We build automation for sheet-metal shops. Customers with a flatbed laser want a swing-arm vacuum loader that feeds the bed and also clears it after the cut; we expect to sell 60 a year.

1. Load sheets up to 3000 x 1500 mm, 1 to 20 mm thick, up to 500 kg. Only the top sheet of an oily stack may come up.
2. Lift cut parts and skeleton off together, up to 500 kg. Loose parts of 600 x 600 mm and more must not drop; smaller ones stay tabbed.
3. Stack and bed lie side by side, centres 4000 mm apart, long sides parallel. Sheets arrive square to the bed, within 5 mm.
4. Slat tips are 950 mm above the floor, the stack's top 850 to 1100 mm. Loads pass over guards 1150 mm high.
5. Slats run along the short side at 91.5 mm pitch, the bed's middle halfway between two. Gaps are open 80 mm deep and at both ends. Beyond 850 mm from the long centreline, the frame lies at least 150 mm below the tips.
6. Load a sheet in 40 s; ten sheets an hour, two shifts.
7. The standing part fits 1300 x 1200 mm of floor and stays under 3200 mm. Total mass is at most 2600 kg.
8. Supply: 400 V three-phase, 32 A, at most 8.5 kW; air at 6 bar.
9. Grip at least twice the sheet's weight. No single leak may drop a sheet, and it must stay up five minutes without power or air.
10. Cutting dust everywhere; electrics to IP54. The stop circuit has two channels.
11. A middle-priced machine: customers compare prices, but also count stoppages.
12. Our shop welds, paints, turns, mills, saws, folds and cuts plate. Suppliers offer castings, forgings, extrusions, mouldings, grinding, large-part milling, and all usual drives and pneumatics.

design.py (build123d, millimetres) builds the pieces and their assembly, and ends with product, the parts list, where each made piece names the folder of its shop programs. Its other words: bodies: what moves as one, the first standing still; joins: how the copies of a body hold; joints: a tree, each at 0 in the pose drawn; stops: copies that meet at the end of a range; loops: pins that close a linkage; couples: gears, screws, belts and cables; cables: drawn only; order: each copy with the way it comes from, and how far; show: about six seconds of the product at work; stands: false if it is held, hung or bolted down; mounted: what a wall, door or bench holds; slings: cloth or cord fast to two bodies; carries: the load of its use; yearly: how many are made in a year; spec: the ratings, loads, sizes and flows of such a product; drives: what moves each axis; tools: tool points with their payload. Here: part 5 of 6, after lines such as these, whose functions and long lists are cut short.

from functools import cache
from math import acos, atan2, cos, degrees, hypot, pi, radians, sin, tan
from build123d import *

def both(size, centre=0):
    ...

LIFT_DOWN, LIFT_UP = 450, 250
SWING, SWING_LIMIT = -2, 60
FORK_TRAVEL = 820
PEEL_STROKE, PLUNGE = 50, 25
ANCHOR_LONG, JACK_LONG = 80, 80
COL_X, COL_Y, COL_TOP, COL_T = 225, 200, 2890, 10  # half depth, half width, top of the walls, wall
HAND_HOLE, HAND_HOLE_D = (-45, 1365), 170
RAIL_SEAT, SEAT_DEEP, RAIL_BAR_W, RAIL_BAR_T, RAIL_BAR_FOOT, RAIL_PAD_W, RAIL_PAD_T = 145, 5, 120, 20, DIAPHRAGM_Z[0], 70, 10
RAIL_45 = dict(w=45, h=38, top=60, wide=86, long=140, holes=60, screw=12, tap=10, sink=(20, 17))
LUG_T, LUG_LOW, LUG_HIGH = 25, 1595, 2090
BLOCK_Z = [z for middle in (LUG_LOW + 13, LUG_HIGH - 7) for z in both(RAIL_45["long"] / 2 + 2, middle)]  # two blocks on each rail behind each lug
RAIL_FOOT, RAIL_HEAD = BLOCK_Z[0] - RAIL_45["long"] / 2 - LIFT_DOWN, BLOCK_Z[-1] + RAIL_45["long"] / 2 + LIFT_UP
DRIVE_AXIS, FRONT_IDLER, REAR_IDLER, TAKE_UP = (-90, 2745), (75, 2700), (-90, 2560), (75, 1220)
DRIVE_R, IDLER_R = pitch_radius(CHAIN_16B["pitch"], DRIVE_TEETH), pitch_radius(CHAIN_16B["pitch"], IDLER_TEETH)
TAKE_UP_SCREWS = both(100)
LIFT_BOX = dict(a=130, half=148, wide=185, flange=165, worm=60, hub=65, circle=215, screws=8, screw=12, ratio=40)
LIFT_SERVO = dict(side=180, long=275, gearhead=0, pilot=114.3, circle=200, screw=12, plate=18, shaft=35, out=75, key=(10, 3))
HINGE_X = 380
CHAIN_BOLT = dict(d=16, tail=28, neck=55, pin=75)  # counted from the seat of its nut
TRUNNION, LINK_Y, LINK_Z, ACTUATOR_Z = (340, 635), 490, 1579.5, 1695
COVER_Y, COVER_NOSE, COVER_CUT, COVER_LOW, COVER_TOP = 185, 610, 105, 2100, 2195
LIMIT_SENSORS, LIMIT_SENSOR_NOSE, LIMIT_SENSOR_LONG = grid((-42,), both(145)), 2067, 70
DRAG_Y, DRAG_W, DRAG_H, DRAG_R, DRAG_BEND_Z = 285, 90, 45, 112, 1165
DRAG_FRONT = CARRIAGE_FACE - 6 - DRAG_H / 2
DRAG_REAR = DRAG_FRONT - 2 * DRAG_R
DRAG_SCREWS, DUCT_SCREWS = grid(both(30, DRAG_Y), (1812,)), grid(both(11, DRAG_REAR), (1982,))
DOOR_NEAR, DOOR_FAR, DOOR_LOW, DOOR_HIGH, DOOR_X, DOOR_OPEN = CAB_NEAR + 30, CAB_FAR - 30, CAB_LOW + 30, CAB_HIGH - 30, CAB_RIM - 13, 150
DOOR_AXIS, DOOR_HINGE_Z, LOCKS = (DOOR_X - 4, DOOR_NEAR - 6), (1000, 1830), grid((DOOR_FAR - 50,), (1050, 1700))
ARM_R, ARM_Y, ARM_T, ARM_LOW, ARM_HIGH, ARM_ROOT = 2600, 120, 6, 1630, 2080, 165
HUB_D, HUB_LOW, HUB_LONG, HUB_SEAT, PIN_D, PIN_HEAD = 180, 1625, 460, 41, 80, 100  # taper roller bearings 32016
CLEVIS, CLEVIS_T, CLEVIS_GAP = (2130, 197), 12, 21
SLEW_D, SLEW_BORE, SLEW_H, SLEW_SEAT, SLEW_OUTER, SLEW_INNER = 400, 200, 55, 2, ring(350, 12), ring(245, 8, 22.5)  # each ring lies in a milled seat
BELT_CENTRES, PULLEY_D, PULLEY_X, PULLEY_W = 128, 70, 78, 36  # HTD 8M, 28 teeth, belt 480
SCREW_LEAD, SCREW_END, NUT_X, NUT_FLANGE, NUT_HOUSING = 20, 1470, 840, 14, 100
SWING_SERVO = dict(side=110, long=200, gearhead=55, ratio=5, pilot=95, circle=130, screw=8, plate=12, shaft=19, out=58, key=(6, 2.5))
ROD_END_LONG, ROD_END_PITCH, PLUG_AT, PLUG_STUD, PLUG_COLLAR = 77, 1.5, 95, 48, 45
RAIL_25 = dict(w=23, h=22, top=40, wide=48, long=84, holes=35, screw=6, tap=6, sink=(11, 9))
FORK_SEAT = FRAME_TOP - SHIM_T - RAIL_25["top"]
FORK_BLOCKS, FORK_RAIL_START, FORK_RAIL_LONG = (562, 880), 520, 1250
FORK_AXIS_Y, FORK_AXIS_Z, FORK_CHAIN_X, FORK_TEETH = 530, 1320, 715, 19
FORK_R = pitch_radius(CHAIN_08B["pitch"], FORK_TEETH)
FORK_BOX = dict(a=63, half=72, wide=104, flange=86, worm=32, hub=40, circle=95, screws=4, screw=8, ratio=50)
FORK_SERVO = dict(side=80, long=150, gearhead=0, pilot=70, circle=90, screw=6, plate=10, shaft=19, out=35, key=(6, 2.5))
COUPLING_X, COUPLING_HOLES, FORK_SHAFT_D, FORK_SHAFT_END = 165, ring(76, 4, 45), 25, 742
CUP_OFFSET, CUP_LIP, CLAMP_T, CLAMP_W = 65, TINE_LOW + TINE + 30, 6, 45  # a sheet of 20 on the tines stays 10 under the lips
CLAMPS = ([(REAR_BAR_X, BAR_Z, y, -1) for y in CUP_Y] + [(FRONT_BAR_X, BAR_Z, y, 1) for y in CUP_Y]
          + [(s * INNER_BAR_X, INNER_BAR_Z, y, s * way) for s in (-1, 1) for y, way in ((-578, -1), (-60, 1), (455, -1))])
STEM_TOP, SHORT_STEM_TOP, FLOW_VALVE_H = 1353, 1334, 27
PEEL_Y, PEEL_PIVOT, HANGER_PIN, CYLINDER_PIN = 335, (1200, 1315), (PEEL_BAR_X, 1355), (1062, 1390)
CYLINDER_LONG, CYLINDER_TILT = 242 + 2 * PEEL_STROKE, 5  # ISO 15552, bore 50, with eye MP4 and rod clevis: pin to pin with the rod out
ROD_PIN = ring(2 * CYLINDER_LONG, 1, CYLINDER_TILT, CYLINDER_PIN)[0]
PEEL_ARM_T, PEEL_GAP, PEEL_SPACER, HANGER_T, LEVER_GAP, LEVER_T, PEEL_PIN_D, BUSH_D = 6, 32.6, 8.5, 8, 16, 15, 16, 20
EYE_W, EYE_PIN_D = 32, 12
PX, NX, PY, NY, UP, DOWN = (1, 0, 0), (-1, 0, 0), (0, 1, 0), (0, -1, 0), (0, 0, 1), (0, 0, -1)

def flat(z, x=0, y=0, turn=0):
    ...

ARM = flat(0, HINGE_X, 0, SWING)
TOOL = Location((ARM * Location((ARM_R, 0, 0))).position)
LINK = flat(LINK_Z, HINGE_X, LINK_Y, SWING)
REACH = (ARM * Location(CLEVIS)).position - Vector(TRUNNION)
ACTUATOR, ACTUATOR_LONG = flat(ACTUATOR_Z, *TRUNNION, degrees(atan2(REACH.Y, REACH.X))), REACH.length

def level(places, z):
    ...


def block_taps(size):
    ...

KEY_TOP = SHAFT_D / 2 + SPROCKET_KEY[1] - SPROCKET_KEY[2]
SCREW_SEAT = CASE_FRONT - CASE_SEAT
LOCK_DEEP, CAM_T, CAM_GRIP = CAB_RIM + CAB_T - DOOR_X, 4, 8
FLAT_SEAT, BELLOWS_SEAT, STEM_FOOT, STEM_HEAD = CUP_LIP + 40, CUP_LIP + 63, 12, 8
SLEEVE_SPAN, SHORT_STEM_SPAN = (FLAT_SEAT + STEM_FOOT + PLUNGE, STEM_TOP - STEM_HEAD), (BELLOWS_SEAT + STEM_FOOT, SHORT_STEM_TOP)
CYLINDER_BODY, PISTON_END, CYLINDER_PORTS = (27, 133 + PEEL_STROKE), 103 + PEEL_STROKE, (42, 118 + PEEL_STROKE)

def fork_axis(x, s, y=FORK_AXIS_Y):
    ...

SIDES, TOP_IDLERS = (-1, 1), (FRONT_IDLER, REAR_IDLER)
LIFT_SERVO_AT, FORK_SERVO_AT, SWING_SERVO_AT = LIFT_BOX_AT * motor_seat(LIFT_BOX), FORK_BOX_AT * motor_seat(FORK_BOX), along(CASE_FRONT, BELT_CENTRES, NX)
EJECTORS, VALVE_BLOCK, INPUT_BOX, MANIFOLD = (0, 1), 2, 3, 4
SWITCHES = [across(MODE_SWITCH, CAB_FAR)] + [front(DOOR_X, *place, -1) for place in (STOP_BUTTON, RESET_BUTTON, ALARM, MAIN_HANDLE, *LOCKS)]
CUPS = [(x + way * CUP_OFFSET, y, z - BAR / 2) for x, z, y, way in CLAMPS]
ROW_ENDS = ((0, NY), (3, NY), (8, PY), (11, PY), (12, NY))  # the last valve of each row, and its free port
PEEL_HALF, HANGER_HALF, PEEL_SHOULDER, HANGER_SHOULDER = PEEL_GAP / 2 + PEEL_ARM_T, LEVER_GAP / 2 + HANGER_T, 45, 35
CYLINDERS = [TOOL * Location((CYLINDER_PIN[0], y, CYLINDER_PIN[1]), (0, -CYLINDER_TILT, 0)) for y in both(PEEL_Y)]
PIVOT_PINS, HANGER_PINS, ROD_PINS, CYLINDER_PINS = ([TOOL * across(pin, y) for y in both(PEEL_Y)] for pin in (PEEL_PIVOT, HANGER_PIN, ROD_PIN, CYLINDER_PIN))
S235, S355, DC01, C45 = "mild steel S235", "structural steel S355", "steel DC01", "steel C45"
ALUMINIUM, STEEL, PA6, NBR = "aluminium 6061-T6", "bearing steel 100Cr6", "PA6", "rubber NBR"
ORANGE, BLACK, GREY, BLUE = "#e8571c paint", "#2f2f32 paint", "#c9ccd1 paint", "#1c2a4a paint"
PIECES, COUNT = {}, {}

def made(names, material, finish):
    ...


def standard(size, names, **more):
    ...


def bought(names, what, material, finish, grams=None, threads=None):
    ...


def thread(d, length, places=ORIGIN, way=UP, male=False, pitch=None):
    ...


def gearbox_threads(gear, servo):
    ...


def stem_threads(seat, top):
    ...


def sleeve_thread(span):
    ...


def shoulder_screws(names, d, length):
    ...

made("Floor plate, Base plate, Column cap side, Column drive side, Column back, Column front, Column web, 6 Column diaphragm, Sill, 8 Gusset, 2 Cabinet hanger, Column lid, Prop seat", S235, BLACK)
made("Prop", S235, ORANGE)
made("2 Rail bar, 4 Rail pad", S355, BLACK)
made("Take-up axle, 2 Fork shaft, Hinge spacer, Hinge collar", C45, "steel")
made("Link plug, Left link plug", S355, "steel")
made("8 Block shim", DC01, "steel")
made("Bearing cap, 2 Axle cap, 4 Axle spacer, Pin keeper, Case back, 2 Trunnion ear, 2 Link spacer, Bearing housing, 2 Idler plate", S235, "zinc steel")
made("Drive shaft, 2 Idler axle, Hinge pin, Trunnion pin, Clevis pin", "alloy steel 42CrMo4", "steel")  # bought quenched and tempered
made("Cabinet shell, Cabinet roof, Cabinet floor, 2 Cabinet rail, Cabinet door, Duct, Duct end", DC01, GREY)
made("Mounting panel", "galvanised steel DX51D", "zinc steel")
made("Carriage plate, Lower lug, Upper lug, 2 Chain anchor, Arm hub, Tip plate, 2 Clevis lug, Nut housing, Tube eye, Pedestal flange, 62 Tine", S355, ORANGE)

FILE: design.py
made("2 Carriage rib, 2 Stop anvil, 4 Lug gusset, Bracket top, Bracket bottom, Bracket web, Chain holder, 2 Arm side, Arm floor, Arm deck, Arm neck, Cable neck, 4 Arm diaphragm, "
     "2 Stop pad, Stop rib, Nose plate, Head rim, Case cover, Push tube, Tube cap, Link tube, Pedestal plate, Pedestal tube, 8 Pedestal gusset, 2 Long tube, 4 Frame sleeve, 2 Cross tube, 2 Side tube, "
     "2 Bearing pad, 4 Idler sleeve, 2 Tension lug, Middle tube, 6 Post, 2 Near corner plate, 2 Far corner plate, 2 Stripper strip, 4 Stripper comb, 4 Stripper end, 4 Bar stand, 2 Cup bar, 2 Inner bar, "
     "2 Long stub, 2 Short stub, 12 Cup clamp, 4 Peel arm, 2 Peel lever, 4 Peel hanger, Peel bar, 2 Bar cap, Gearbox bracket, 2 Fork beam, 4 Beam cap, 4 Carrier, 4 Carrier cap, "
     "4 Carrier flange, 4 Carrier plate, 4 Carrier foot, 4 Carrier gusset, 2 Near dog, 2 Far dog", S235, ORANGE)
made("Hinge skirt, Hinge lid, Root cover, Middle cover, Tip cover, 2 Head side, Head front, Head back, 2 Head cheek, Head lid", DC01, ORANGE)
made("Belt case", ALUMINIUM, ORANGE)
made("2 Trunnion bush, Screw guide, 6 Peel bush", "phosphor bronze", "bronze")

standard(f"ROD M24x{ANCHOR_LONG}", "12 Anchor", hosted=True, finish="blackened steel")
standard("ISO7089 M24", "12 Anchor washer", finish="blackened steel")
standard("ISO4032 M24", "12 Anchor nut", finish="blackened steel")
standard("ISO4035 M24", "15 Lower stem nut, 15 Upper stem nut")
standard("ISO4035 M20x1.5", "Link nut")
standard("ISO4035 M12x1", "2 Limit sensor nut")
standard("ISO2338 16x50", "2 Collar dowel")
standard("ISO7089 M16", "3 Pin washer, 4 Lever washer")
standard("ISO4032 M16", "4 Pedestal nut, 4 Chain lock nut")
standard("ISO7089 M12", "4 Idler plate washer, 4 Fork idler washer, 6 Peel washer")
standard("ISO7089 M10", "16 Carrier washer, 2 Cylinder washer")
standard("ISO4032 M6", "3 Earth nut")
standard("STUD M6x16", "3 Earth stud")
standard("CLINCH M4", "12 Bezel nut")
standard("CLINCH M5", "24 Module nut, 8 Door nut")
standard("ISO4026 M10x12", "Sprocket screw")
standard("ISO7040 M16", "3 Pin nut, 4 Probe nut, 4 Chain nut")
standard("ISO7040 M8", "4 Buffer nut")
standard("ISO7040 M10", "2 Cylinder nut")
standard("ISO7040 M12", "6 Peel nut, 4 Fork idler nut")
standard("ISO4032 M16", "8 Jack nut, 2 Take-up nut", finish="blackened steel")
standard(f"ISO4017 M16x{JACK_LONG}", "8 Jack screw", finish="blackened steel")
standard("ISO4017 M16x150", "2 Take-up screw")
standard("ISO7380 M4x10", "12 Bezel screw")
standard("ISO7380 M5x8", "24 Module screw, 8 Head lid screw, 2 Duct screw, 2 Tie mount screw")
standard("ISO7380 M5x10", "16 Arm cover screw")
standard("ISO7380 M5x12", "6 Lid screw, 2 Chain holder screw, 8 Door screw, 4 Case cover screw")
standard("ISO7380 M5x20", "8 Hose clip screw")
standard("ISO7380 M6x10", "2 Lock screw")
standard("ISO7380 M6x12", "4 Head screw")
standard("ISO7380 M6x18", "32 Fork block screw")
standard("ISO7380 M8x10", "4 Arm side screw")
standard("ISO7380 M8x12", "2 Hinge lid screw, 2 Nose screw")
standard("ISO4762 M4x10", "10 Air block screw, 16 Fork chain screw")
standard("ISO4762 M4x35", "6 Sensor screw")
standard("ISO4762 M5x35", "2 Cable clamp screw")
standard("ISO4762 M6x10", "3 Earth screw")
standard("ISO4762 M6x12", "2 Air unit screw")
standard("ISO4762 M6x20", "84 Fork rail screw, 4 Fork servo screw")
standard("ISO4762 M6x25", "6 Case screw, 8 Fork stop screw")
standard("ISO4762 M8x16", "8 Axle cap screw, 4 Reservoir screw")
standard("ISO4762 M8x20", "4 Fork gearbox screw")
standard("ISO4762 M8x35", "4 Cabinet screw, 8 Dog screw")
standard("ISO4762 M8x25", "4 Swing servo screw, 4 Housing screw, 8 Coupling screw")
standard("ISO4762 M8x30", "6 Ball nut screw")
standard("ISO4762 M8x55", "2 Tension screw")
standard("ISO4762 M10x25", "3 Keeper screw, 4 Bearing unit screw, 16 Carrier screw")
standard("ISO4762 M10x35", "32 Lift block screw, 8 Bearing cap screw")
standard("ISO4762 M10x45", "8 Lift stop screw, Guide screw")
standard("ISO4762 M12x30", "8 Lift gearbox screw, 4 Lift servo screw, 2 Axle screw")
standard("ISO4762 M12x40", "2 Fork idler screw")
standard("ISO4762 M12x45", "28 Lift rail screw, 6 Collar screw")
standard("ISO4762 M12x70", "2 Prop screw")
standard("ISO4762 M12x100", "4 Idler plate screw")
standard("ISO4762 M16x50", "8 Inner ring screw")
standard("ISO4762 M16x55", "12 Outer ring screw")
standard("ISO4762 M16x140", "4 Pedestal screw")
standard("ISO4762 M20x60", "2 Link screw")
shoulder_screws("2 Peel screw", PEEL_PIN_D, PEEL_SHOULDER)
shoulder_screws("4 Lever screw", PEEL_PIN_D, HANGER_SHOULDER)
shoulder_screws("2 Cylinder screw", EYE_PIN_D, PEEL_SHOULDER)

LIFT_GEAR, FORK_GEAR = "worm gearbox size 130, 40:1, 1400 N m at 660 rpm in, hollow shaft 45", "worm gearbox size 63, 50:1, double output shaft 25"
LIFT_MOTOR, SWING_MOTOR, FORK_MOTOR = (f"AC servo motor 400 V {size}, with 24 V spring brake and absolute encoder"
                                       for size in ("5.5 kW 35 N m 1500 rpm", "1.8 kW 5.7 N m 3000 rpm, planetary gearbox 5:1", "1 kW 3.2 N m 3000 rpm"))
BALL_SCREW, SLEWING_RING, ROD_END = "ball screw 40 x 20 with flanged nut and machined ends", "sealed four-point slewing bearing 200 x 400 x 55", "rod end ISO 12240-4 K 20, female M20 x 1.5"
CABLE_CHAIN, CYLINDER = "cable chain 35 x 80, radius 112, with tapped steel end brackets", "air cylinder ISO 15552, bore 50, stroke 50, 10 bar, with rear eye MP4 and rod clevis"
PLUNGER, DOOR_HINGE, DOOR_LOCK = "hollow spring plunger M24, stroke 25, with swivel foot", "cabinet hinge with a stop at 150 degrees", "quarter-turn cabinet lock with wave spring and stops, IP65"
bought("Lift gearbox", LIFT_GEAR, "cast iron", BLUE, 32000, gearbox_threads(LIFT_BOX, LIFT_SERVO))
bought("Lift worm", LIFT_GEAR, STEEL, "steel", 4000)
bought("Lift worm wheel", LIFT_GEAR, "phosphor bronze", "steel", 12000)
bought("Fork gearbox", FORK_GEAR, "aluminium A380", "#45474b paint", 3900, gearbox_threads(FORK_BOX, FORK_SERVO))
bought("Fork worm", FORK_GEAR, STEEL, "steel", 600)
bought("Fork worm wheel", FORK_GEAR, STEEL, "steel", 2900)
bought("Lift servo", LIFT_MOTOR, ALUMINIUM, BLACK, 21000)
bought("Lift servo rotor", LIFT_MOTOR, C45, "steel", 9000)
bought("Swing servo", SWING_MOTOR, ALUMINIUM, BLACK, 7800)
bought("Swing servo rotor", SWING_MOTOR, C45, "steel", 2200)
bought("Swing servo output", SWING_MOTOR, C45, "steel", 800)
bought("Fork servo", FORK_MOTOR, ALUMINIUM, BLACK, 2900)
bought("Fork servo rotor", FORK_MOTOR, C45, "steel", 1000)
bought("2 Lift rail", f"profile rail size 45, {RAIL_HEAD - RAIL_FOOT:g} long", STEEL, "steel")
bought("8 Lift block", "low ball runner block size 45, 147 kN static, with wipers", STEEL, "steel", 2700, thread(10, 15, block_taps(RAIL_45), NY))
bought("4 Fork rail", f"profile rail size 25, {FORK_RAIL_LONG} long", STEEL, "blackened steel")
bought("8 Fork block", "ball runner block size 25, with wipers", STEEL, "steel", 510, thread(6, 9, block_taps(RAIL_25), NY))
bought("4 Lift stop", "end buffer for a size 45 rail", ALUMINIUM, "black plastic")
bought("4 Fork stop", "end buffer for a size 25 rail", ALUMINIUM, "black plastic")
bought("4 Buffer", "polyurethane buffer 36 with a stud M8", "TPU", ORANGE, 60, thread(8, 16, way=DOWN, male=True))
bought("2 Swing buffer", "polyurethane crane buffer 80 x 40, 400 J, with a stud M12", "TPU", "black plastic", 280, thread(12, 18, way=DOWN, male=True))
bought("2 Lift chain", "roller chain ISO 606 16B-1, breaking load 60 kN", C45, "blackened steel", 10000)
bought("4 Chain bolt", "chain anchor bolt M16 grade 8.8 for 16B-1, with connecting link, breaking load 60 kN", "alloy steel 42CrMo4", "blackened steel",
       threads=thread(16, CHAIN_BOLT["tail"] + CHAIN_BOLT["neck"], [(0, 0, -CHAIN_BOLT["tail"])], male=True))
bought("4 Attachment link", "connecting link ISO 606 08B-1 with attachments K2", C45, "blackened steel")
bought("2 Fork chain", "roller chain ISO 606 08B-1, breaking load 18 kN", C45, "blackened steel", 1650)
bought("Drive sprocket", "double single sprocket 16B, 13 teeth, keyed bore 60, tapped over the key", C45, "blackened steel", threads=thread(10, 8, [(KEY_TOP + 0.4, 0, 0)], PX))
bought("3 Idler sprocket, 3 Idler bearing", "double single idler sprocket 16B, 19 teeth, with sealed needle bearings, bore 45", C45, "blackened steel")
bought("2 Fork sprocket", "sprocket 08B, 19 teeth, keyed taper-lock bore 25", C45, "blackened steel")
bought("2 Fork idler, 2 Fork idler bearing", "idler sprocket 08B, 19 teeth, with sealed bearing on a sleeve", C45, "blackened steel")
bought("Drive key", "parallel key DIN 6885 A 18 x 11 x 90", C45, "steel")
bought("Gear key", "parallel key DIN 6885 A 14 x 9 x 90", C45, "steel")
bought("4 Fork key", "parallel key DIN 6885 A 8 x 7 x 32", C45, "steel")
bought("Shaft bearing outer, Shaft bearing inner", "ball bearing 6209-2RS, 45 x 85 x 19", STEEL, "steel")
bought("2 Screw bearing outer, 2 Screw bearing inner", "angular contact ball bearing 7206-2RS, 30 x 62 x 16", STEEL, "steel")
bought("2 Hinge bearing cone, 2 Hinge bearing cup", "taper roller bearing 32016, 80 x 125 x 29", STEEL, "steel")
bought("2 Bearing unit, 2 Bearing insert", "flanged bearing unit FYTB 25, with locking collar", "cast iron", "blackened steel")
bought("Slewing ring outer", SLEWING_RING, "alloy steel 42CrMo4", ORANGE, threads=thread(16, 50, level(SLEW_OUTER, 5)))
bought("Slewing ring inner", SLEWING_RING, "alloy steel 42CrMo4", ORANGE)
bought("2 Hinge seal", "radial shaft seal 100 x 125 x 10", NBR, "black rubber")
bought("Hinge nut", "self-locking lock nut KM 16, M80 x 2", C45, "blackened steel", threads=thread(PIN_D, 15, pitch=2))
bought("Screw nut", "self-locking lock nut KM 6, M30 x 1.5", C45, "blackened steel", threads=thread(30, 7, pitch=1.5))
bought("Ball screw", BALL_SCREW, STEEL, "steel", threads=thread(30, SCREW_SEAT - PULLEY_X - PULLEY_W, [(0, 0, SCREW_SEAT)], DOWN, True, 1.5) + thread(10, 25, [(0, 0, SCREW_END)], DOWN))
bought("Ball nut", BALL_SCREW, STEEL, "steel")
bought("Screw pulley", "timing pulley HTD 8M, 28 teeth, keyed taper-lock bore 22", C45, "blackened steel")
bought("Motor pulley", "timing pulley HTD 8M, 28 teeth, keyed taper-lock bore 19", C45, "blackened steel")
bought("Toothed belt", "timing belt HTD 480-8M-30", "rubber CR", "black rubber")
bought("Eye bush", "wrapped plain bush 20 x 23 x 20", "phosphor bronze", "bronze")
for hand, names in (("right", ("Rod end", "Rod end ball")), ("left", ("Left rod end", "Left rod end ball"))):
    bought(names[0], f"{ROD_END} {hand}-hand", C45, "zinc steel", threads=thread(20, 38, [(ROD_END_LONG, 0, 0)], NX, pitch=ROD_END_PITCH))
    bought(names[1], f"{ROD_END} {hand}-hand", STEEL, "steel")
bought("Left link nut", "thin nut ISO 8675 M20 x 1.5 left-hand", C45, "zinc steel", threads=thread(20, 10, pitch=ROD_END_PITCH))
bought("2 Inner coupling half", "flange coupling 100, tapped hub, keyed taper-lock bore 25", C45, "steel", threads=thread(8, 14, level(COUPLING_HOLES, 0)))
bought("2 Outer coupling half", "flange coupling 100, plain hub, keyed taper-lock bore 25", C45, "steel")
bought("2 Standoff", "hexagon spacer M8 x 80", S235, "zinc steel", threads=thread(8, 14, way=DOWN, male=True) + thread(8, 16, [(0, 0, COVER_TOP - LUG_HIGH - LUG_T)], DOWN))
bought("4 Pedestal washer", "pair of wedge-locking washers M16", C45, "zinc steel")
bought("4 Panel spacer", "spacer sleeve 8.4 x 20 x 15", S235, "zinc steel")
bought("4 Peel spacer", "plain bearing spacer 16.2 x 30 x 8.5", "sintered bronze", "bronze")
bought("6 Earth washer", "serrated lock washer DIN 6798 A M6", "spring steel", "zinc steel")
bought("2 Pleated cover", "pleated way cover 372 wide, with hook-and-loop ends", "fabric", "#232325 plastic", 900)
bought("Blanking plug", "blanking plug 170", "HDPE", "#2f2f32 plastic")
bought("Oil plug", "blanking plug 20", NBR, "black rubber")
bought("8 Bar plug", "ribbed plug for square tube 50 x 3", "HDPE", "#55565a plastic")
bought("Cable chain fixed run", CABLE_CHAIN, PA6, "black plastic", 900, thread(5, 5, [(x - DRAG_REAR, DRAG_W / 2, z) for x, z in DUCT_SCREWS], NY))
bought("Cable chain moving run", CABLE_CHAIN, PA6, "black plastic", 2000, thread(5, 5, [(DRAG_FRONT + DRAG_H / 2, z, y - DRAG_Y) for y, z in DRAG_SCREWS], NX))
bought("Lift drive", "servo drive 400 V 6 kW, 20 A, 45 A peak, with brake output, braking resistor and safe torque off", "ABS V0", "black plastic", 5500)
bought("Swing drive", "servo drive 400 V 2 kW, 6 A, 18 A peak, with brake output and safe torque off", "ABS V0", "black plastic", 2700)
bought("Fork drive", "servo drive 400 V 1 kW, 3.5 A, 9 A peak, with brake output and safe torque off", "ABS V0", "black plastic", 1700)
bought("Controller", "motion PLC 24 V 15 W, with fieldbus and relay contacts for the laser", "ABS V0", "dark grey plastic", 700)
bought("Safety relay", "two-channel safety relay 24 V 3 W, PL e", "ABS V0", "yellow plastic", 250)
bought("Power supply", "power supply 400 V to 24 V 10 A, with fuse", "ABS V0", "grey plastic", 1000)
bought("Isolator", "main switch with circuit breaker, 400 V 32 A, door coupling shaft and earth terminal", "ABS V0", "grey plastic", 500)
bought("Contactor", "contactor 400 V 32 A, coil 24 V 4 W", "ABS V0", "grey plastic", 550)
for branch, amps in (("Lift", 25), ("Swing", 10), ("Fork", 6), ("Supply", 4)):
    bought(f"{branch} breaker", f"three-pole circuit breaker 400 V {amps} A", "ABS V0", "grey plastic", 350)
bought("Air unit", "air filter and regulator G1/2 with lockable shut-off valve, 10 bar", ALUMINIUM, "aluminium", 800)
bought("Touch screen", "touch screen 7 inch, 24 V 8 W", "ABS", "black plastic", 700)
bought("Filter fan", "filter fan 24 V 5 W, IP54", "ABS", "#c9ccd1 plastic", 600)
bought("Exit filter", "louvred exit filter, IP54", "ABS", "#c9ccd1 plastic", 200)
bought("2 Fixed leaf, 2 Door leaf", DOOR_HINGE, "zinc", "black plastic")
bought("2 Lock housing", DOOR_LOCK, "zinc", "chrome", threads=thread(22, LOCK_DEEP - 0.2, way=DOWN, male=True, pitch=1))
bought("2 Lock spindle", DOOR_LOCK, "zinc", "chrome", threads=thread(6, 12, [(0, 0, 0.2 - LOCK_DEEP - CAM_T)]))
bought("2 Lock cam", "flat cam 38 for a cabinet lock", S235, "zinc steel")
bought("Door gasket", "self-adhesive EPDM foam gasket 13 x 16", "foam", "black rubber")
bought("Stop button", "emergency stop button 22 mm, two contacts 24 V", "PC", "red plastic", 70, thread(22, 12, way=DOWN, male=True, pitch=1))
bought("Mode switch", "selector switch 22 mm, manual and automatic, 24 V", "PC", "grey plastic", 50, thread(22, 12, way=DOWN, male=True, pitch=1))
bought("Reset button", "push button 22 mm, 24 V", "PC", "blue plastic", 50, thread(22, 12, way=DOWN, male=True, pitch=1))
bought("Alarm", "flashing buzzer 22 mm, 24 V 1 W", "PC", "red plastic", 50, thread(22, 12, way=DOWN, male=True, pitch=1))
bought("Main handle", "padlockable door coupling handle, IP65", "PC", "red plastic", 120, thread(22, 12, way=DOWN, male=True, pitch=1))
bought("7 Switch nut", "panel nut M22 x 1", PA6, "black plastic", threads=thread(22, 6, pitch=1))
bought("3 Gland", "cable gland M25 x 1.5", PA6, "black plastic", 25, thread(25, 10, way=DOWN, male=True, pitch=1.5))
bought("3 Gland nut", "gland nut M25 x 1.5", PA6, "black plastic", threads=thread(25, 6, pitch=1.5))
bought("Cable clamp", "twin cable clamp 10 and 8", "PP", "black plastic")
bought("Cable grommet", "eight-way cable grommet 150", "rubber EPDM", "black rubber")
bought("2 Cable bush", "open grommet 60 for plate of 10", "rubber EPDM", "black rubber")
bought("Cabinet bush", "long three-way sealing grommet 60", "rubber EPDM", "black rubber")
bought("Cable entry", "ten-way cable entry plate, IP54", "rubber EPDM", "black rubber")
bought("2 Tie mount", "cable tie bar 80, tapped M5", PA6, "black plastic", threads=thread(5, 8, way=DOWN))
bought("8 Hose clip", "triple hose clamp 8", "PP", "black plastic")
bought("4 Diaphragm trim", "edge protector for plate of 6", "rubber EPDM", "black rubber")
bought("Edge trim", "edge protector for plate of 10", "rubber EPDM", "black rubber")
bought("3 Sensor", "inductive sensor 24 V, range 8", "PBT-GF30", "black plastic", 150)
bought("2 Limit sensor", "fail-safe inductive sensor M12 x 1, 24 V, range 6", "stainless steel 304", "stainless steel", 40, thread(12, LIMIT_SENSOR_LONG, male=True, pitch=1))
bought("4 Probe", "contact probe 24 V, stem M16", "stainless steel 304", "stainless steel", 450, thread(16, 26, male=True))
bought("2 Ejector", "compact vacuum ejector 6 bar, with suction and blow-off valves 24 V, check valve, vacuum switch and silencer", ALUMINIUM, "aluminium", 700)
bought("Valve block", "fieldbus valve block 24 V 6 W, 10 bar, with a 5/2 valve, two air outlets and the ejectors' signals", ALUMINIUM, "aluminium", 800)
bought("Input box", "fieldbus input box 24 V, M12 sockets", "PBT-GF30", "black plastic", 300)
bought("Vacuum manifold", "push-in manifold with two separate galleries, two inlets and five outlets", ALUMINIUM, "aluminium", 400)
bought("2 Reservoir", "vacuum reservoir 2 l", S235, BLACK)
bought("12 Stem", PLUNGER, C45, "steel", 400, stem_threads(FLAT_SEAT, STEM_TOP))
bought("12 Stem sleeve", PLUNGER, C45, "steel", 200, sleeve_thread(SLEEVE_SPAN))
bought("3 Short stem", "hollow cup stem M24 with swivel foot", C45, "steel", 400, stem_threads(BELLOWS_SEAT, SHORT_STEM_TOP) + sleeve_thread(SHORT_STEM_SPAN))
bought("15 Flow valve", "self-closing vacuum check valve M12", ALUMINIUM, "aluminium", 20, thread(12, 14) + thread(12, 12, [(0, 0, FLOW_VALVE_H)], male=True))
bought("12 Flat cup", "flat suction cup 160, bonded to its tapped plate", NBR, "black rubber", 450, thread(16, 20, [(0, 0, FLAT_SEAT - CUP_LIP)], DOWN))
bought("3 Bellows cup", "bellows suction cup 140, bonded to its tapped plate", NBR, "black rubber", 450, thread(16, 20, [(0, 0, BELLOWS_SEAT - CUP_LIP)], DOWN))
bought("15 Hand valve", "push-in tee with shut-off valve, tube 8", "PBT-GF30", "black plastic", 45, thread(12, 14))
bought("5 Tee plug", "push-in blanking plug 8", "PBT-GF30", "black plastic")
bought("12 Clamp lever", "clamping lever M6", "zinc", "black plastic", 60, thread(6, 12, male=True))
bought("2 Peel cylinder", CYLINDER, ALUMINIUM, "#8d9299 paint", 1250)
bought("2 Peel cylinder rod", CYLINDER, C45, "steel", 700)


def of(names):
    """The copies of "Gusset, Rail bar-2": all of a piece, or the one named."""
    return [copy for name in names.split(", ") for copy in ([f"{name}-{k + 1}" for k in range(COUNT[name])] if name in COUNT else [name])]


def share(names, k, parts=2):
    """The k-th of equal shares of each piece's copies."""
    return [copy for name in names.split(", ") for copy in of(name)[k * COUNT[name] // parts:(k + 1) * COUNT[name] // parts]]


def at(place, *point):
    return list((place * Location(point)).position)


def heading(place, *way):
    return list(Vector(at(place, *way)) - place.position)


# Bodies and joints

FORK_PIECES = ("Fork beam, Beam cap, Tine, Carrier, Carrier cap, Carrier flange, Carrier plate, Carrier foot, Carrier gusset, Carrier washer, Carrier screw, Fork rail, Fork rail screw, "
               "Fork stop, Fork stop screw, Dog screw, Attachment link, Fork chain screw")
PLUNGERS = range(1, len(CUPS) + 1)
BODIES = {
    "column": [],
    "door": of("Cabinet door, Door gasket, Door leaf, Lock housing, Exit filter, Stop button, Reset button, Alarm, Main handle, Earth stud-2, Earth washer-2, Earth nut-2")
    + share("Door screw, Door nut", 1) + share("Bezel nut, Bezel screw", 2, 3) + of("Switch nut")[1:],
    **{f"lock {k}": share("Lock spindle, Lock cam, Lock screw", k - 1) for k in (1, 2)},
    "carriage": of("Lift block, Carriage plate, Lift block screw, Lower lug, Upper lug, Stop anvil, Carriage rib, Lug gusset, Chain anchor, Chain bolt, Chain nut, Chain lock nut, "
                   "Bracket top, Bracket bottom, Bracket web, Chain holder, Chain holder screw, Cable clamp, Cable clamp screw, Cable chain moving run, Hinge pin, Hinge spacer, Hinge nut, "
                   "Hinge collar, Collar screw, Collar dowel, Limit sensor, Limit sensor nut, Pin keeper, Keeper screw, Standoff, Hinge skirt, Hinge lid, Hinge lid screw, Hinge bearing cone, "
                   "Trunnion pin, Pin washer-1, Pin washer-3, Pin nut-1, Pin nut-3, Rod end ball, Link spacer-1, Link screw-1, Earth washer-4, Earth screw-1"),
    "arm": of("Arm hub, Hinge bearing cup, Hinge seal, Arm side, Arm side screw, Arm floor, Arm deck, Arm neck, Cable neck, Edge trim, Arm diaphragm, Diaphragm trim, Stop pad, Stop rib, Swing buffer, "
              "Tip plate, Nose plate, Clevis lug, Root cover, Middle cover, Tip cover, Arm cover screw, Head side, Head front, Head back, Head cheek, Head rim, Head lid, Head lid screw, "
              "Head screw, Nose screw, Reservoir, Reservoir screw, Ejector, Valve block, Slewing ring outer, Outer ring screw, Clevis pin, Pin washer-2, Pin nut-2, Earth washer-5, Earth screw-2")
    + of("Air block screw")[:6],
    "tool": of("Slewing ring inner, Inner ring screw, Pedestal plate, Cable grommet, Pedestal tube, Pedestal gusset, Pedestal flange, Pedestal screw, Pedestal washer, Pedestal nut, Long tube, "
               "Frame sleeve, Cross tube, Bearing pad, Idler sleeve, Side tube, Middle tube, Post, Near corner plate, Far corner plate, Stripper strip, Stripper comb, Stripper end, Buffer, Buffer nut, Probe, "
               "Probe nut, Hose clip, Hose clip screw, Bar stand, Cup bar, Inner bar, Long stub, Short stub, Bar plug, Cup clamp, Clamp lever, Stem sleeve, Fork block, Block shim, Fork block screw, "
               "Peel arm, Peel spacer, Peel screw, Cylinder screw, Cylinder washer, Cylinder nut, Gearbox bracket, Fork gearbox, Fork gearbox screw, Fork servo, Fork servo screw, Bearing unit, "
               "Bearing unit screw, Idler plate, Idler plate washer, Idler plate screw, Tension lug, Tension screw, Fork idler bearing, Fork idler screw, Fork idler washer, Fork idler nut, Fork chain, Input box, "
               "Vacuum manifold, Left rod end ball, Link spacer-2, Link screw-2, Earth washer-6, Earth screw-3")
    + of("Air block screw")[6:] + of("Sensor")[1:] + of("Sensor screw")[2:] + of("Lower stem nut")[:12] + of("Upper stem nut")[:12] + share("Peel washer, Peel nut", 0, 3),
    **{f"cup {k}": [f"{name}-{k}" for name in ("Stem", "Flat cup", "Flow valve", "Hand valve")] + [plug for plug, (end, _) in zip(of("Tee plug"), ROW_ENDS) if end == k - 1] for k in PLUNGERS},
    "near fork": share(FORK_PIECES, 0) + of("Near dog"),
    "far fork": share(FORK_PIECES, 1) + of("Far dog"),
    **{f"peel lever {k}": share("Peel lever, Peel bush", k - 1) for k in (1, 2)},
    "peel bar": of("Peel bar, Bar cap, Peel hanger, Short stem, Bellows cup") + share("Lower stem nut, Upper stem nut, Flow valve, Hand valve, Tee plug", 4, 5)
    + share("Lever screw, Lever washer", 0) + share("Peel washer, Peel nut", 1, 3),
    "link": of("Link tube, Link plug, Link nut, Rod end, Left link plug, Left link nut, Left rod end"),
    "actuator": of("Belt case, Case back, Case screw, Case cover, Case cover screw, Trunnion ear, Trunnion bush, Bearing housing, Housing screw, Screw bearing outer, Toothed belt, "
                   "Swing servo, Swing servo screw"),
    "push tube": of("Ball nut, Ball nut screw, Nut housing, Push tube, Tube cap, Tube eye, Eye bush"),
    "ball screw": of("Ball screw, Screw bearing inner, Screw nut, Screw guide, Guide screw, Screw pulley"),
    "swing pulley": of("Swing servo output, Motor pulley"),
    "swing rotor": of("Swing servo rotor"),
    "lift shaft": of("Drive shaft, Drive key, Gear key, Drive sprocket, Sprocket screw, Lift worm wheel, Shaft bearing inner"),
    "lift rotor": of("Lift servo rotor, Lift worm"),
    "fork shaft": of("Fork worm wheel, Inner coupling half, Outer coupling half, Coupling screw, Fork shaft, Fork key, Bearing insert, Fork sprocket"),
    "fork rotor": of("Fork servo rotor, Fork worm"),
    **{f"lift idler {k}": [f"Idler sprocket-{k}"] for k in (1, 2, 3)},
    **{f"fork idler {k}": [f"Fork idler-{k}"] for k in (1, 2)},
    **{f"peel cylinder {k}": [f"Peel cylinder-{k}"] for k in (1, 2)},
    **{f"peel rod {k}": [f"Peel cylinder rod-{k}", f"Lever screw-{k + 2}", f"Lever washer-{k + 2}", f"Peel washer-{k + 4}", f"Peel nut-{k + 4}"] for k in (1, 2)},
}


def joint(name, kind, on, moves, point, axis, span=None, **more):
    return {"name": name, "type": kind, "on": on, "moves": moves, "at": list(point), "axis": list(axis), **({"range": list(span)} if span else {}), **more}


def spindle(name, on, point, axis):
    return joint(name, "hinge", on, name, point, axis)


def bearing_of(vector):
    return degrees(atan2(vector.Y, vector.X))


def lever_angle(cylinder_long):
    """The angle at the peel pivot between the cylinder's two pins."""
    a, b = ((Vector(pin) - Vector(PEEL_PIVOT)).length for pin in (CYLINDER_PIN, ROD_PIN))
    return degrees(acos((a ** 2 + b ** 2 - cylinder_long ** 2) / (2 * a * b)))


ARM_X, ARM_SIDE, PUSH = heading(ARM, *PX), heading(ARM, *PY), heading(ACTUATOR, *PX)
SWING_RANGE = both(SWING_LIMIT, -SWING)
END_REACHES = [(flat(0, HINGE_X, 0, swing) * Location(CLEVIS)).position - Vector(TRUNNION) for swing in both(SWING_LIMIT)]
STROKE_RANGE = sorted(reach.length - ACTUATOR_LONG for reach in END_REACHES)
TRUNNION_RANGE = [bearing_of(reach) - bearing_of(REACH) for reach in END_REACHES]
PEEL_ANGLE = lever_angle(CYLINDER_LONG) - lever_angle(CYLINDER_LONG - PEEL_STROKE)
PEEL_REACH = (Vector(ROD_PIN) - Vector(PEEL_PIVOT)).rotate(Axis.Z, PEEL_ANGLE) + Vector(PEEL_PIVOT) - Vector(CYLINDER_PIN)
CURL = -18  # the bar's swing under the raised levers that keeps its cups 335 from the next row
JOINTS = [
    joint("lift", "slide", "column", "carriage", (RAIL_SEAT + RAIL_45["h"] / 2, 0, sum(BLOCK_Z) / len(BLOCK_Z)), UP, (-LIFT_DOWN, LIFT_UP)),
    joint("swing", "hinge", "carriage", "arm", (HINGE_X, 0, HUB_LOW + HUB_LONG / 2), UP, SWING_RANGE),
    joint("heading", "hinge", "arm", "tool", at(TOOL, 0, 0, LINK_Z), UP, [-swing for swing in SWING_RANGE[::-1]]),
    joint("forks", "slide", "tool", "near fork", at(TOOL, 0, -sum(FORK_BLOCKS) / 2, FORK_SEAT), PY, (0, FORK_TRAVEL)),
    joint("far fork", "slide", "tool", "far fork", at(TOOL, 0, sum(FORK_BLOCKS) / 2, FORK_SEAT), NY, (0, FORK_TRAVEL)),
    *[joint(name, "hinge", "tool", f"peel lever {k}", pin.position, NY, (0, PEEL_ANGLE)) for k, (name, pin) in enumerate(zip(("peel", "far peel lever"), PIVOT_PINS), 1)],
    joint("curl", "hinge", "peel lever 1", "peel bar", HANGER_PINS[0].position, NY, (-PEEL_ANGLE, 0), holds_by="load"),
    *[joint(f"cup {k}", "slide", "tool", f"cup {k}", at(TOOL, x, y, sum(SLEEVE_SPAN) / 2), UP, (0, PLUNGE), holds_by="load") for k, (x, y, _) in enumerate(CUPS, 1)],
    joint("door", "hinge", "column", "door", (*DOOR_AXIS, sum(DOOR_HINGE_Z) / 2), UP, (0, DOOR_OPEN), after={"lock 1": 90, "lock 2": 90}),
    *[joint(f"lock {k}", "hinge", "door", f"lock {k}", place.position, PX, holds_by=[f"Lock spindle-{k}", f"Lock housing-{k}"]) for k, place in enumerate(SWITCHES[5:], 1)],
    joint("link", "hinge", "carriage", "link", LINK.position, UP, SWING_RANGE),
    joint("trunnion", "hinge", "carriage", "actuator", ACTUATOR.position, UP, TRUNNION_RANGE),
    joint("stroke", "slide", "actuator", "push tube", at(ACTUATOR, NUT_X, 0, 0), PUSH, STROKE_RANGE),
    spindle("ball screw", "actuator", at(ACTUATOR, SCREW_SEAT + 16, 0, 0), PUSH),
    spindle("swing pulley", "actuator", at(SWING_SERVO_AT, 0, 0, -SWING_SERVO["gearhead"] / 2), PUSH),
    spindle("swing rotor", "actuator", at(SWING_SERVO_AT, 0, 0, -SWING_SERVO["gearhead"] - SWING_SERVO["long"] / 2), PUSH),
    spindle("lift shaft", "column", (DRIVE_AXIS[0], 0, DRIVE_AXIS[1]), PY),
    spindle("lift rotor", "column", LIFT_SERVO_AT.position, UP),
    spindle("fork shaft", "tool", fork_axis(0, 1).position, PX),
    spindle("fork rotor", "tool", FORK_SERVO_AT.position, UP),
    *[spindle(f"lift idler {k}", "column", (x, 0, z), PY) for k, (x, z) in enumerate(TOP_IDLERS + (TAKE_UP,), 1)],
    *[spindle(f"fork idler {k}", "tool", fork_axis(FORK_CHAIN_X, s, -FORK_AXIS_Y).position, PX) for k, s in enumerate(SIDES, 1)],
    *[joint(f"peel cylinder {k}", "hinge", "tool", f"peel cylinder {k}", place.position, NY, (0, bearing_of(PEEL_REACH) - CYLINDER_TILT)) for k, place in enumerate(CYLINDERS, 1)],
    *[joint(f"peel rod {k}", "slide", f"peel cylinder {k}", f"peel rod {k}", at(place, PISTON_END, 0, 0), heading(place, *NX), (0, PEEL_STROKE)) for k, place in enumerate(CYLINDERS, 1)],
]
LOOPS = [
    {"between": ["link", "tool"], "at": at(LINK, ARM_R, 0, 0), "axis": list(UP)},
    {"between": ["push tube", "arm"], "at": at(ARM, *CLEVIS, ACTUATOR_Z), "axis": list(UP)},
    {"between": ["peel lever 2", "peel bar"], "at": list(HANGER_PINS[1].position), "axis": list(PY)},
    *[{"between": [f"peel rod {k}", f"peel lever {k}"], "at": list(pin.position), "axis": list(PY)} for k, pin in enumerate(ROD_PINS, 1)],
]
STOPS = [
    {"joint": "lift", "at": -LIFT_DOWN, "between": ["Lift block-1", "Lift stop-1"]},
    {"joint": "lift", "at": LIFT_UP, "between": ["Lift block-4", "Lift stop-2"]},
    *[{"joint": "swing", "at": end, "between": [f"Swing buffer-{k}", f"Stop anvil-{k}"]} for k, end in enumerate(SWING_RANGE, 1)],
    *[{"joint": f"cup {k}", "at": end, "between": [f"Stem-{k}", f"Stem sleeve-{k}"]} for k in PLUNGERS for end in (0, PLUNGE)],
    {"joint": "door", "at": 0, "between": ["Door gasket-1", "Cabinet shell-1"]},
    {"joint": "door", "at": DOOR_OPEN, "between": ["Door leaf-1", "Fixed leaf-1"]},
    *[{"joint": name, "at": 0, "between": [f"Fork stop-{2 * k + 1}", f"Fork block-{4 * k + 1}"]} for k, name in enumerate(("forks", "far fork"))],
    *[{"joint": name, "at": FORK_TRAVEL, "between": [f"Fork beam-{k + 1}", f"Buffer-{2 * k + 1}"]} for k, name in enumerate(("forks", "far fork"))],
    *[{"joint": f"peel rod {k}", "at": 0, "between": [f"Peel cylinder rod-{k}", f"Peel cylinder-{k}"]} for k in (1, 2)],  # the pistons' end of stroke carries the peel bar's load
]
COUPLES = [
    {"follows": "lift shaft", "drive": "lift", "ratio": -degrees(1 / DRIVE_R), "cable": True},
    {"follows": "lift rotor", "drive": "lift shaft", "ratio": LIFT_BOX["ratio"], "between": ["Lift worm-1", "Lift worm wheel-1"], "unit": True},
    *[{"follows": f"lift idler {k}", "drive": "lift shaft", "between": [f"Idler sprocket-{k}", "Drive sprocket-1"], "belt": "Lift chain-1", "crossed": k == 2} for k in (1, 2, 3)],
    {"follows": "ball screw", "drive": "stroke", "ratio": -360 / SCREW_LEAD, "between": ["Ball screw-1", "Ball nut-1"], "unit": True},
    {"follows": "swing pulley", "drive": "ball screw", "between": ["Motor pulley-1", "Screw pulley-1"], "belt": "Toothed belt-1"},
    {"follows": "swing rotor", "drive": "swing pulley", "ratio": SWING_SERVO["ratio"], "between": ["Swing servo rotor-1", "Swing servo output-1"], "unit": True},
    {"follows": "fork shaft", "drive": "forks", "ratio": -degrees(1 / FORK_R), "cable": True},
    {"follows": "far fork", "drive": "fork shaft", "ratio": -radians(FORK_R), "cable": True},
    {"follows": "fork rotor", "drive": "fork shaft", "ratio": FORK_BOX["ratio"], "between": ["Fork worm-1", "Fork worm wheel-1"], "unit": True},
    *[{"follows": f"fork idler {k}", "drive": "fork shaft", "between": [f"Fork idler-{k}", f"Fork sprocket-{k}"], "belt": f"Fork chain-{k}"} for k in (1, 2)],
]

# Lift: 35 N m x 40 x 0.73 on a sprocket of radius 53 give 19 kN; the drive limits the peak to the gearbox's 1400 N m, 1.5 times what the load asks.
# Forks: 3.2 N m x 50 x 0.66 on a sprocket of radius 39, for both. Peel: two cylinders of bore 50 pull at 6 bar, at a lever of 87.
DRIVES = [
    {"joint": "lift", "by": ["Lift servo-1", "Lift servo rotor-1"], "rated": 19000, "peak": 26000, "speed": 92, "brake": True},
    {"joint": "swing", "by": ["Swing servo-1", "Swing servo rotor-1"], "rated": 2000, "peak": 4000, "speed": 20, "brake": True},
    {"joint": "forks", "by": ["Fork servo-1", "Fork servo rotor-1"], "rated": 2700, "peak": 4000, "speed": 200, "brake": True},
    {"joint": "peel", "by": ["Peel cylinder-1", "Peel cylinder rod-1"], "rated": 170, "peak": 170, "speed": 30},
]


# Welds and other joins

def joined(kind, firsts, seconds):
    """Each of the first copies with each of the second."""
    return [[a, b, kind] for a in (of(firsts) if isinstance(firsts, str) else firsts) for b in (of(seconds) if isinstance(seconds, str) else seconds)]


def paired(kind, name, others):
    """Each copy of a piece with its own share of the others."""
    return [join for k, copy in enumerate(of(name)) for join in joined(kind, [copy], share(others, k, COUNT[name]))]


JOINS = [
    *joined("weld", "Base plate", "Column cap side, Column drive side, Column back, Column front, Gusset, Prop seat"),
    *joined("weld", "Column cap side, Column drive side", "Column back, Column front, Column diaphragm, Sill"),
    *joined("weld", "Column cap side", "Rail bar-1, Gusset-1, Gusset-3, Gusset-5, Gusset-6"),
    *joined("weld", "Column drive side", "Rail bar-2, Gusset-2, Gusset-4, Gusset-7, Gusset-8"),
    *joined("weld", "Column back, Rail bar", "Column diaphragm"),
    *paired("weld", "Rail bar", "Rail pad"),
    *joined("weld", "Column web", of("Rail bar") + of("Column diaphragm")[1:]),
    *joined("weld", "Column back", "Cabinet hanger"),
    *joined("weld", "Cabinet shell", "Cabinet roof, Cabinet floor, Duct"),
    *joined("weld", "Cabinet rail-1", "Cabinet floor, Cabinet shell"),
    *joined("weld", "Cabinet rail-2", "Cabinet roof, Cabinet shell"),
    *joined("weld", "Duct", "Duct end"),
    *joined("weld", "Carriage plate", "Lower lug, Upper lug, Carriage rib, Lug gusset, Chain anchor, Bracket top"),
    *joined("weld", "Lower lug", "Carriage rib, Lug gusset, Stop anvil, Bracket bottom"),
    *joined("weld", "Upper lug", "Carriage rib"),
    *joined("weld", "Bracket top, Bracket bottom", "Bracket web, Chain holder"),
    *joined("weld", "Carriage rib-2", "Bracket top, Bracket web"),
    *joined("weld", "Hinge lid", "Hinge skirt"),
    *joined("weld", "Arm floor, Arm deck", "Arm hub, Arm neck, Cable neck, Arm side, Arm diaphragm"),
    *joined("weld", "Arm hub, Arm diaphragm-1", "Arm neck, Cable neck"),
    *joined("weld", "Arm side", "Arm diaphragm, Tip plate"),
    *joined("weld", "Arm floor", "Tip plate, Stop pad, Stop rib"),
    *joined("weld", "Stop rib", "Stop pad"),
    *joined("weld", "Tip plate", "Nose plate"),
    *joined("weld", "Arm side-2", "Clevis lug"),
    *joined("weld", "Head side", "Head front, Head back, Head rim"),
    *paired("weld", "Head side", "Head cheek"),
    *joined("weld", "Case back", "Trunnion ear"),
    *joined("weld", "Push tube", "Nut housing, Tube cap"),
    *joined("weld", "Tube cap", "Tube eye"),
    *joined("weld", "Link tube", "Link plug, Left link plug"),
    *joined("weld", "Pedestal plate, Pedestal flange", "Pedestal tube, Pedestal gusset"),
    *joined("weld", "Pedestal tube", "Pedestal gusset"),
    *joined("weld", "Long tube", "Cross tube, Inner bar"),
    *joined("weld", "Long tube-1", "Middle tube, Long stub, Frame sleeve-1, Frame sleeve-3"),
    *joined("weld", "Long tube-2", "Short stub, Gearbox bracket, Frame sleeve-2, Frame sleeve-4"),
    *joined("weld", "Side tube", "Cross tube"),
    *joined("weld", "Side tube-1", "Middle tube, Near corner plate"),
    *joined("weld", "Side tube-2", "Far corner plate"),
    *paired("weld", "Cross tube", "Near corner plate, Far corner plate, Bearing pad, Idler sleeve, Tension lug"),
    *paired("weld", "Side tube", "Post"),
    *paired("weld", "Stripper strip", "Post, Stripper comb, Stripper end"),
    *joined("weld", "Stripper strip-1", "Bar stand-1, Bar stand-3"),
    *joined("weld", "Stripper strip-2", "Bar stand-2, Bar stand-4"),
    *paired("weld", "Cup bar", "Bar stand"),
    *joined("weld", "Cup bar-2", "Peel arm"),
    *joined("weld", "Peel bar", "Peel hanger, Bar cap"),
    *paired("weld", "Fork beam", "Beam cap, Tine, Carrier plate, Carrier foot"),
    *paired("weld", "Carrier", "Carrier cap, Carrier flange"),
    *paired("weld", "Carrier gusset", "Carrier plate, Carrier foot"),
    *joined("press", "Drive shaft", "Drive key, Gear key, Shaft bearing inner"),
    *paired("press", "Fork shaft", "Fork key"),
    *paired("press", "Fork shaft", "Fork sprocket, Outer coupling half"),
    *joined("press", "Fork worm wheel", "Inner coupling half"),
    *joined("press", "Ball screw", "Screw pulley"),
    *joined("press", "Swing servo output", "Motor pulley"),
    *joined("press", "Cabinet shell", share("Door nut", 0) + of("Bezel nut")[:8] + of("Earth stud-1, Cabinet bush, Cable entry")),
    *joined("press", "Cabinet door", share("Door nut", 1) + of("Bezel nut")[8:] + of("Earth stud-2")),
    *joined("glue", "Cabinet door", "Door gasket"),
    *joined("press", "Mounting panel", "Module nut, Earth stud-3"),
    *joined("press", "Column drive side", "Cable bush-1"),
    *joined("press", "Column diaphragm-5", "Cable bush-2"),
    *joined("press", "Column lid", "Oil plug"),
    *joined("press", "Cable neck", "Edge trim"),
    *paired("press", "Arm diaphragm", "Diaphragm trim"),
    *joined("press", "Hinge collar, Upper lug", "Collar dowel"),
    *paired("press", "Peel lever", "Peel bush"),
    *[[f"Hand valve-{k + 1}", plug, "press"] for (k, _), plug in zip(ROW_ENDS, of("Tee plug"))],  # gripped by the tee's collet
    *joined("press", "Pedestal plate", "Cable grommet"),
    *joined("press", "Arm hub", "Hinge bearing cup, Hinge seal"),
    *paired("press", "Trunnion ear", "Trunnion bush"),
    *joined("press", "Tube eye", "Eye bush"),
    *joined("press", "Take-up axle", "Idler bearing-3"),
    *joined("snap", "Blanking plug", "Column cap side"),
    *[[tube, plug, "press"] for tube, plug in zip(of("Cup bar-1, Cup bar-1, Cup bar-2, Cup bar-2, Long stub-1, Short stub-1, Long stub-2, Short stub-2"), of("Bar plug"))],
    # The covers hold by glued-on hook-and-loop tape, and peel off for service
    *joined("glue", "Pleated cover-1", "Sill, Carriage plate"),
    *joined("glue", "Pleated cover-2", "Column lid, Carriage plate"),
]


# Order of assembly

def back(way):
    return [-c for c in way]


def put(names, way=UP, travel=60):
    return {"put": of(names) if isinstance(names, str) else names, "from": list(way), "travel": travel}


def each(names, way=UP, travel=60):
    return [put(name, way, travel) for name in names.split(", ")]


def singly(names, way=UP, travel=60):
    return [put([copy], way, travel) for copy in (of(names) if isinstance(names, str) else names)]


def led(names, *moves):
    return {"put": of(names) if isinstance(names, str) else names, "path": [list(move) for move in moves]}


def facing(names, way, travel=60):
    """Pieces that come in pairs: the first half from the other side, the second from this."""
    return [put(share(name, k), w, travel) for name in names.split(", ") for k, w in enumerate((back(way), way))]


def group(name, first, *steps_after):
    return {"group": name, "steps": [{"put": of(first) if isinstance(first, str) else first}, *steps_after]}


def fork_steps(k, out):
    mine = lambda name: share(name, k)
    ends, dogs, tab = mine("Beam cap")[::1 if k else -1], of(("Near dog", "Far dog")[k]), (DOWN, UP)[k]
    linked = [step for n, dog in enumerate(dogs, 2 * k)
              for step in (group(f"linked {dog}", [dog], put(share("Attachment link", n, 4), tab, 20), put(share("Fork chain screw", n, 4), tab, 30)), put(f"@linked {dog}", UP, 150))]
    return [group(f"carriers {k + 1}", mine("Carrier"), put(mine("Carrier cap"), back(out)), put(mine("Carrier flange"), out), put(mine("Fork rail")), put(mine("Fork rail screw")),
                  put(mine("Fork block")[1::2], back(out), 450), put(mine("Fork block")[::2], back(out), 130), put(mine("Block shim")), put(mine("Fork stop")), put(mine("Fork stop screw"))),
            put(f"@carriers {k + 1}", out, 700), put(mine("Fork block screw")),
            group(f"fork {k + 1}", mine("Fork beam"), put(ends[:1], NX), put(ends[1:], PX), put(mine("Tine"), DOWN), put(mine("Carrier plate"), back(out)),
                  put(mine("Carrier foot"), out), put(mine("Carrier gusset"))),
            put(f"@fork {k + 1}", out, 100), put(mine("Carrier washer"), out), put(mine("Carrier screw"), out), *linked, put(mine("Dog screw"), back(out), 40)]


# The chains are led round their sprockets and closed by connecting links. The toothed belt goes on with its two pulleys.
ORDER = [
    {"put": of("Floor plate")}, put("Anchor", UP, 90),
    group("column", "Base plate", put("Column back"), put("Column drive side", PY), put("Column diaphragm", NY, 400), *each("Column web, Rail bar, Rail pad, Column front, Sill", PX, 120),
          put("Column cap side", NY), put(share("Gusset", 0), UP, 600), put(share("Gusset", 1), UP, 600), put("Cabinet hanger", NX), put("Prop seat"), put("Jack nut"), put("Jack screw", UP, 90)),
    put("@column", UP, 90), *each("Anchor washer, Anchor nut"), put("Cable bush-1", PY, 20), put("Cable bush-2", UP, 20),

    *each("Lift rail, Lift rail screw", PX, 100), *[put(of("Lift block")[k::4], UP, COL_TOP + 100 - z) for k, z in enumerate(BLOCK_Z)], *each("Lift stop, Lift stop screw", PX, 100),
    group("take-up", "Take-up axle", put("Idler sprocket-3, Idler bearing-3", PY, 200)),
    *[led([nut], (0, -y, 60), (300, 0, 0)) for nut, y in zip(of("Take-up nut"), TAKE_UP_SCREWS)],
    led("@take-up", (HAND_HOLE[0] - TAKE_UP[0], 0, HAND_HOLE[1] - TAKE_UP[1]), (0, -350, 0)),
    *[led([screw], (0, 0, -470), (0, -y, 0), (300, 0, 0)) for screw, y in zip(of("Take-up screw"), TAKE_UP_SCREWS)],
    put("Idler sprocket-2, Idler bearing-2", UP, 420), put("Axle spacer-3, Axle spacer-4", UP, 420), put("Idler axle-2", NY, 420),
    put("Idler sprocket-1, Idler bearing-1", UP, 300), put("Axle spacer-1, Axle spacer-2", UP, 300), put("Idler axle-1", NY, 420),
    *each("Axle cap, Axle cap screw, Axle screw", NY), put("Lift gearbox, Lift worm, Lift worm wheel", PY), *singly("Lift gearbox screw", NY, 40),
    group("drive shaft", "Drive shaft", put("Drive key, Gear key", UP, 20)), put("Drive sprocket", UP, 250), put("@drive shaft", NY, 630), put("Sprocket screw", UP, 150),
    group("bearing cap", "Bearing cap", put("Shaft bearing outer, Shaft bearing inner", PY)), put("@bearing cap", NY), put("Bearing cap screw", NY),
    put("Lift servo, Lift servo rotor", DOWN, 90), put("Lift servo screw", DOWN, 320),

    *[group(f"chain bolts {k + 1}", share("Chain bolt", k), put(share("Chain lock nut", k), way)) for k, way in enumerate((UP, DOWN))],
    group("carriage", "Carriage plate", *each("Lower lug, Upper lug, Carriage rib, Lug gusset", PX, 300), put("Stop anvil", DOWN, 100), put("Chain anchor", NX),
          *each("Bracket bottom, Bracket web, Bracket top", PY, 100), put("Chain holder", NX), put("@chain bolts 1", DOWN), put("@chain bolts 2", UP), *facing("Chain nut", DOWN, 40),
          *each("Earth washer-4, Earth screw-1", UP, 20)),
    put("@carriage", PX, 150), put("Lift block screw", PX, 300), {"put": of("Lift chain"), "in_place": "threaded"},
    put("Blanking plug", NY), *each("Column lid, Lid screw, Oil plug"), put("Pleated cover", PX), *each("Prop, Prop screw", NY, 90),

    group("arm", "Arm floor", put("Arm hub"), *each("Arm diaphragm, Arm neck, Cable neck, Arm deck"), put("Arm side-1", back(ARM_SIDE)), *each("Arm side-2, Clevis lug", ARM_SIDE),
          *each("Tip plate, Stop rib, Stop pad", DOWN), put("Nose plate", ARM_X), *facing("Swing buffer, Arm side screw", ARM_SIDE), put("Diaphragm trim", ARM_X, 20),
          *each("Earth washer-5, Earth screw-2", ARM_SIDE, 20), put("Hinge bearing cone-1, Hinge bearing cup-1", DOWN), put("Hinge bearing cone-2, Hinge bearing cup-2"), *facing("Hinge seal", UP),
          put("Hinge spacer", DOWN), put("Edge trim", ARM_SIDE, 20), put("Root cover, Middle cover, Tip cover"), put("Arm cover screw")),
    put("@arm", PX, 300), put("Hinge collar", UP, 130), put("Hinge pin", UP, 580), put("Hinge nut", DOWN, 130),
    *each("Collar screw, Collar dowel, Pin keeper, Keeper screw, Standoff, Limit sensor, Limit sensor nut", UP, 130),
    group("hinge cover", "Hinge lid", put("Hinge skirt", DOWN)), put("@hinge cover", UP, 140), put("Hinge lid screw"),
    put("Reservoir", UP, 460), put("Reservoir screw", UP, 460), *each("Ejector-2, Ejector-1, Valve block", UP, 270),
    put(of("Air block screw")[:4], ARM_SIDE, 30), put(share("Air block screw", VALVE_BLOCK, 5), back(ARM_SIDE), 30),

    group("pedestal", "Pedestal plate", *each("Pedestal tube, Pedestal gusset, Pedestal flange"), put("Slewing ring inner, Slewing ring outer"), put("Inner ring screw", UP, 80),
          *each("Cable grommet, Earth washer-6, Earth screw-3", DOWN)),
    put("@pedestal", DOWN), put("Outer ring screw", UP, 70),
    group("head", "Head side-1", *each("Head front, Head back, Head rim, Head cheek-1, Head side-2", ARM_SIDE), put("Head cheek-2", DOWN, 100)),
    put("@head", UP, 500), put("Head screw, Nose screw", ARM_X), *each("Head lid, Head lid screw"),

    group("push tube", "Nut housing", *each("Push tube, Tube cap, Tube eye", PUSH), put("Eye bush")),
    group("actuator", "Ball screw, Ball nut", put("Bearing housing", back(PUSH), 120), put("Screw bearing outer-2, Screw bearing inner-2", back(PUSH), 120),
          put("Screw bearing outer-1, Screw bearing inner-1", back(PUSH), 120), *each("Screw nut, Belt case", back(PUSH), 120), put("Housing screw", PUSH),
          put("Swing servo, Swing servo rotor, Swing servo output", PUSH, 80), put("Swing servo screw", PUSH), put("Screw pulley, Motor pulley", back(PUSH), 70),
          {"put": of("Toothed belt"), "in_place": "wound"}, put("Case back", back(PUSH)), put("Case screw", back(PUSH)), put("Trunnion ear", back(PUSH)),
          *each("Case cover, Case cover screw", heading(ACTUATOR, *PY)), *facing("Trunnion bush", UP), *each("Screw guide, Guide screw", PUSH), put("@push tube", PUSH, 650), *singly("Ball nut screw", back(PUSH))),
    put("@actuator", PY, 250), put("Trunnion pin, Clevis pin", UP, 230), *[put(of(name)[:2], DOWN) for name in ("Pin washer", "Pin nut")], *each("Pin washer-3, Pin nut-3"),
    group("link", "Link tube", *each("Link plug, Link nut", back(ARM_X)), put("Rod end, Rod end ball", back(ARM_X)),
          *each("Left link plug, Left link nut", ARM_X), put("Left rod end, Left rod end ball", ARM_X)),
    *facing("Link spacer", UP), put("@link", PY, 150), *facing("Link screw", UP, 70),

    group("fork gearbox", "Fork gearbox, Fork worm, Fork worm wheel", *facing("Inner coupling half", PX)),
    group("frame", "Long tube-1", put("Inner bar", PY), put("Long tube-2", PY), put("Frame sleeve", UP, 110), *facing("Cross tube", PX), put("Middle tube, Long stub", NY),
          *facing("Bearing pad, Idler sleeve", NX, 70), *facing("Tension lug", PX), put("Short stub, Gearbox bracket", PY), *facing("Side tube", PY), put("Near corner plate, Far corner plate"), *each("Post, Stripper strip, Stripper comb, Stripper end", DOWN),
          put("Bar stand-1, Bar stand-3"), put("Cup bar", PY, 100), *singly("Peel arm", PY, 1400), put("Bar stand-2, Bar stand-4", PY, 150),
          put(of("Bar plug")[0:8:2], NY, 20), put(of("Bar plug")[1:8:2], PY, 15), *facing("Buffer", PY), *facing("Buffer nut", NY, 20), put("Probe", DOWN), put("Probe nut"),
          put(share("Hose clip", 0), PY, 40), put(share("Hose clip", 1), NY, 40), put("Hose clip screw", UP, 30),
          *[step for k, way in enumerate((PY, NY)) for step in (put(["Input box-1", "Vacuum manifold-1"][k], way), put(share("Air block screw", INPUT_BOX + k, 5), way))],
          put(of("Sensor")[1:], DOWN), put(of("Sensor screw")[2:], DOWN),
          *[put(share("Bearing unit, Bearing insert", k), way) for k, way in enumerate((PX, NX))], *facing("Bearing unit screw", NX),
          led("Fork shaft-1", (175, 0, 0), (0, 0, 100)), led("Fork shaft-2", (-175, 0, 0), (0, 0, 100)), put("Fork key", PY, 20),
          *facing("Fork sprocket", PX), *facing("Outer coupling half", NX),
          *facing("Idler plate, Idler plate washer, Idler plate screw", PX, 110), *facing("Fork idler washer, Fork idler nut", NX, 35), *[led([screw], (0, -56, 0), (s * 45, 0, 0), (0, 0, -200)) for screw, s in zip(of("Tension screw"), SIDES)],
          *[put(share("Fork idler, Fork idler bearing", k), way) for k, way in enumerate((NX, PX))], *facing("Fork idler screw", PX),
          put("@fork gearbox", UP, 150), put("Fork gearbox screw", PX, 30), *singly(share("Coupling screw", 0), NX, 40), *singly(share("Coupling screw", 1), PX, 40),
          put("Fork servo, Fork servo rotor"), put("Fork servo screw", UP, 170),
          put("Cup clamp", UP, 130), *[put([lever], (-clamp[3], 0, 0), 10) for lever, clamp in zip(of("Clamp lever"), CLAMPS)]),
    put("@frame", DOWN, 200), put("Pedestal screw", UP, 150), *each("Pedestal washer, Pedestal nut", DOWN),

    group("peel levers", "Peel lever", put("Peel bush", PY)), put("@peel levers", PX, 100), put("Peel spacer", PX), put("Peel screw", PY, 70),
    group("peel bar", "Peel bar", put("Peel hanger"), *facing("Bar cap", PY)), put("@peel bar", DOWN, 100),
    *[put(share("Peel cylinder, Peel cylinder rod", k), UP, 100) for k in (0, 1)], *each("Lever washer, Lever screw, Cylinder screw", PY, 70),
    *each("Peel washer, Peel nut, Cylinder washer, Cylinder nut", NY),
    *[step for k in PLUNGERS for step in (group(f"plunger {k}", f"Stem-{k}, Stem sleeve-{k}", put(f"Lower stem nut-{k}", UP, 110), put(f"Flat cup-{k}", DOWN)), put(f"@plunger {k}", DOWN, 130))],
    group("short stems", "Short stem", put(of("Lower stem nut")[12:], UP, 110), put("Bellows cup", DOWN)), put("@short stems", DOWN, 130),
    *singly("Upper stem nut", UP, 150), *singly("Flow valve, Hand valve", UP, 60), *[put([plug], way, 20) for plug, (_, way) in zip(of("Tee plug"), ROW_ENDS)],
    *fork_steps(0, NY), *fork_steps(1, PY), {"put": of("Fork chain"), "in_place": "threaded"},

    put("Air unit", NX), put("Air unit screw", NX),
    group("cabinet", "Cabinet shell", put("Cabinet roof"), put("Cabinet floor", DOWN), put("Cabinet rail", NX), *each("Duct, Duct end", PX), put("Tie mount", DOWN, 80), put("Tie mount screw"),
          put(share("Door nut", 0), PX, 10), put(share("Bezel nut", 0, 3), NY, 10), put(share("Bezel nut", 1, 3), PY, 10), put("Cable entry", NX, 20),
          put("Earth stud-1", PY, 20), *each("Earth washer-1, Earth nut-1", NY, 20)),
    group("panel", "Mounting panel", put("Module nut, Earth stud-3", PX, 20), *each("Earth washer-3, Earth nut-3", NX, 20)),
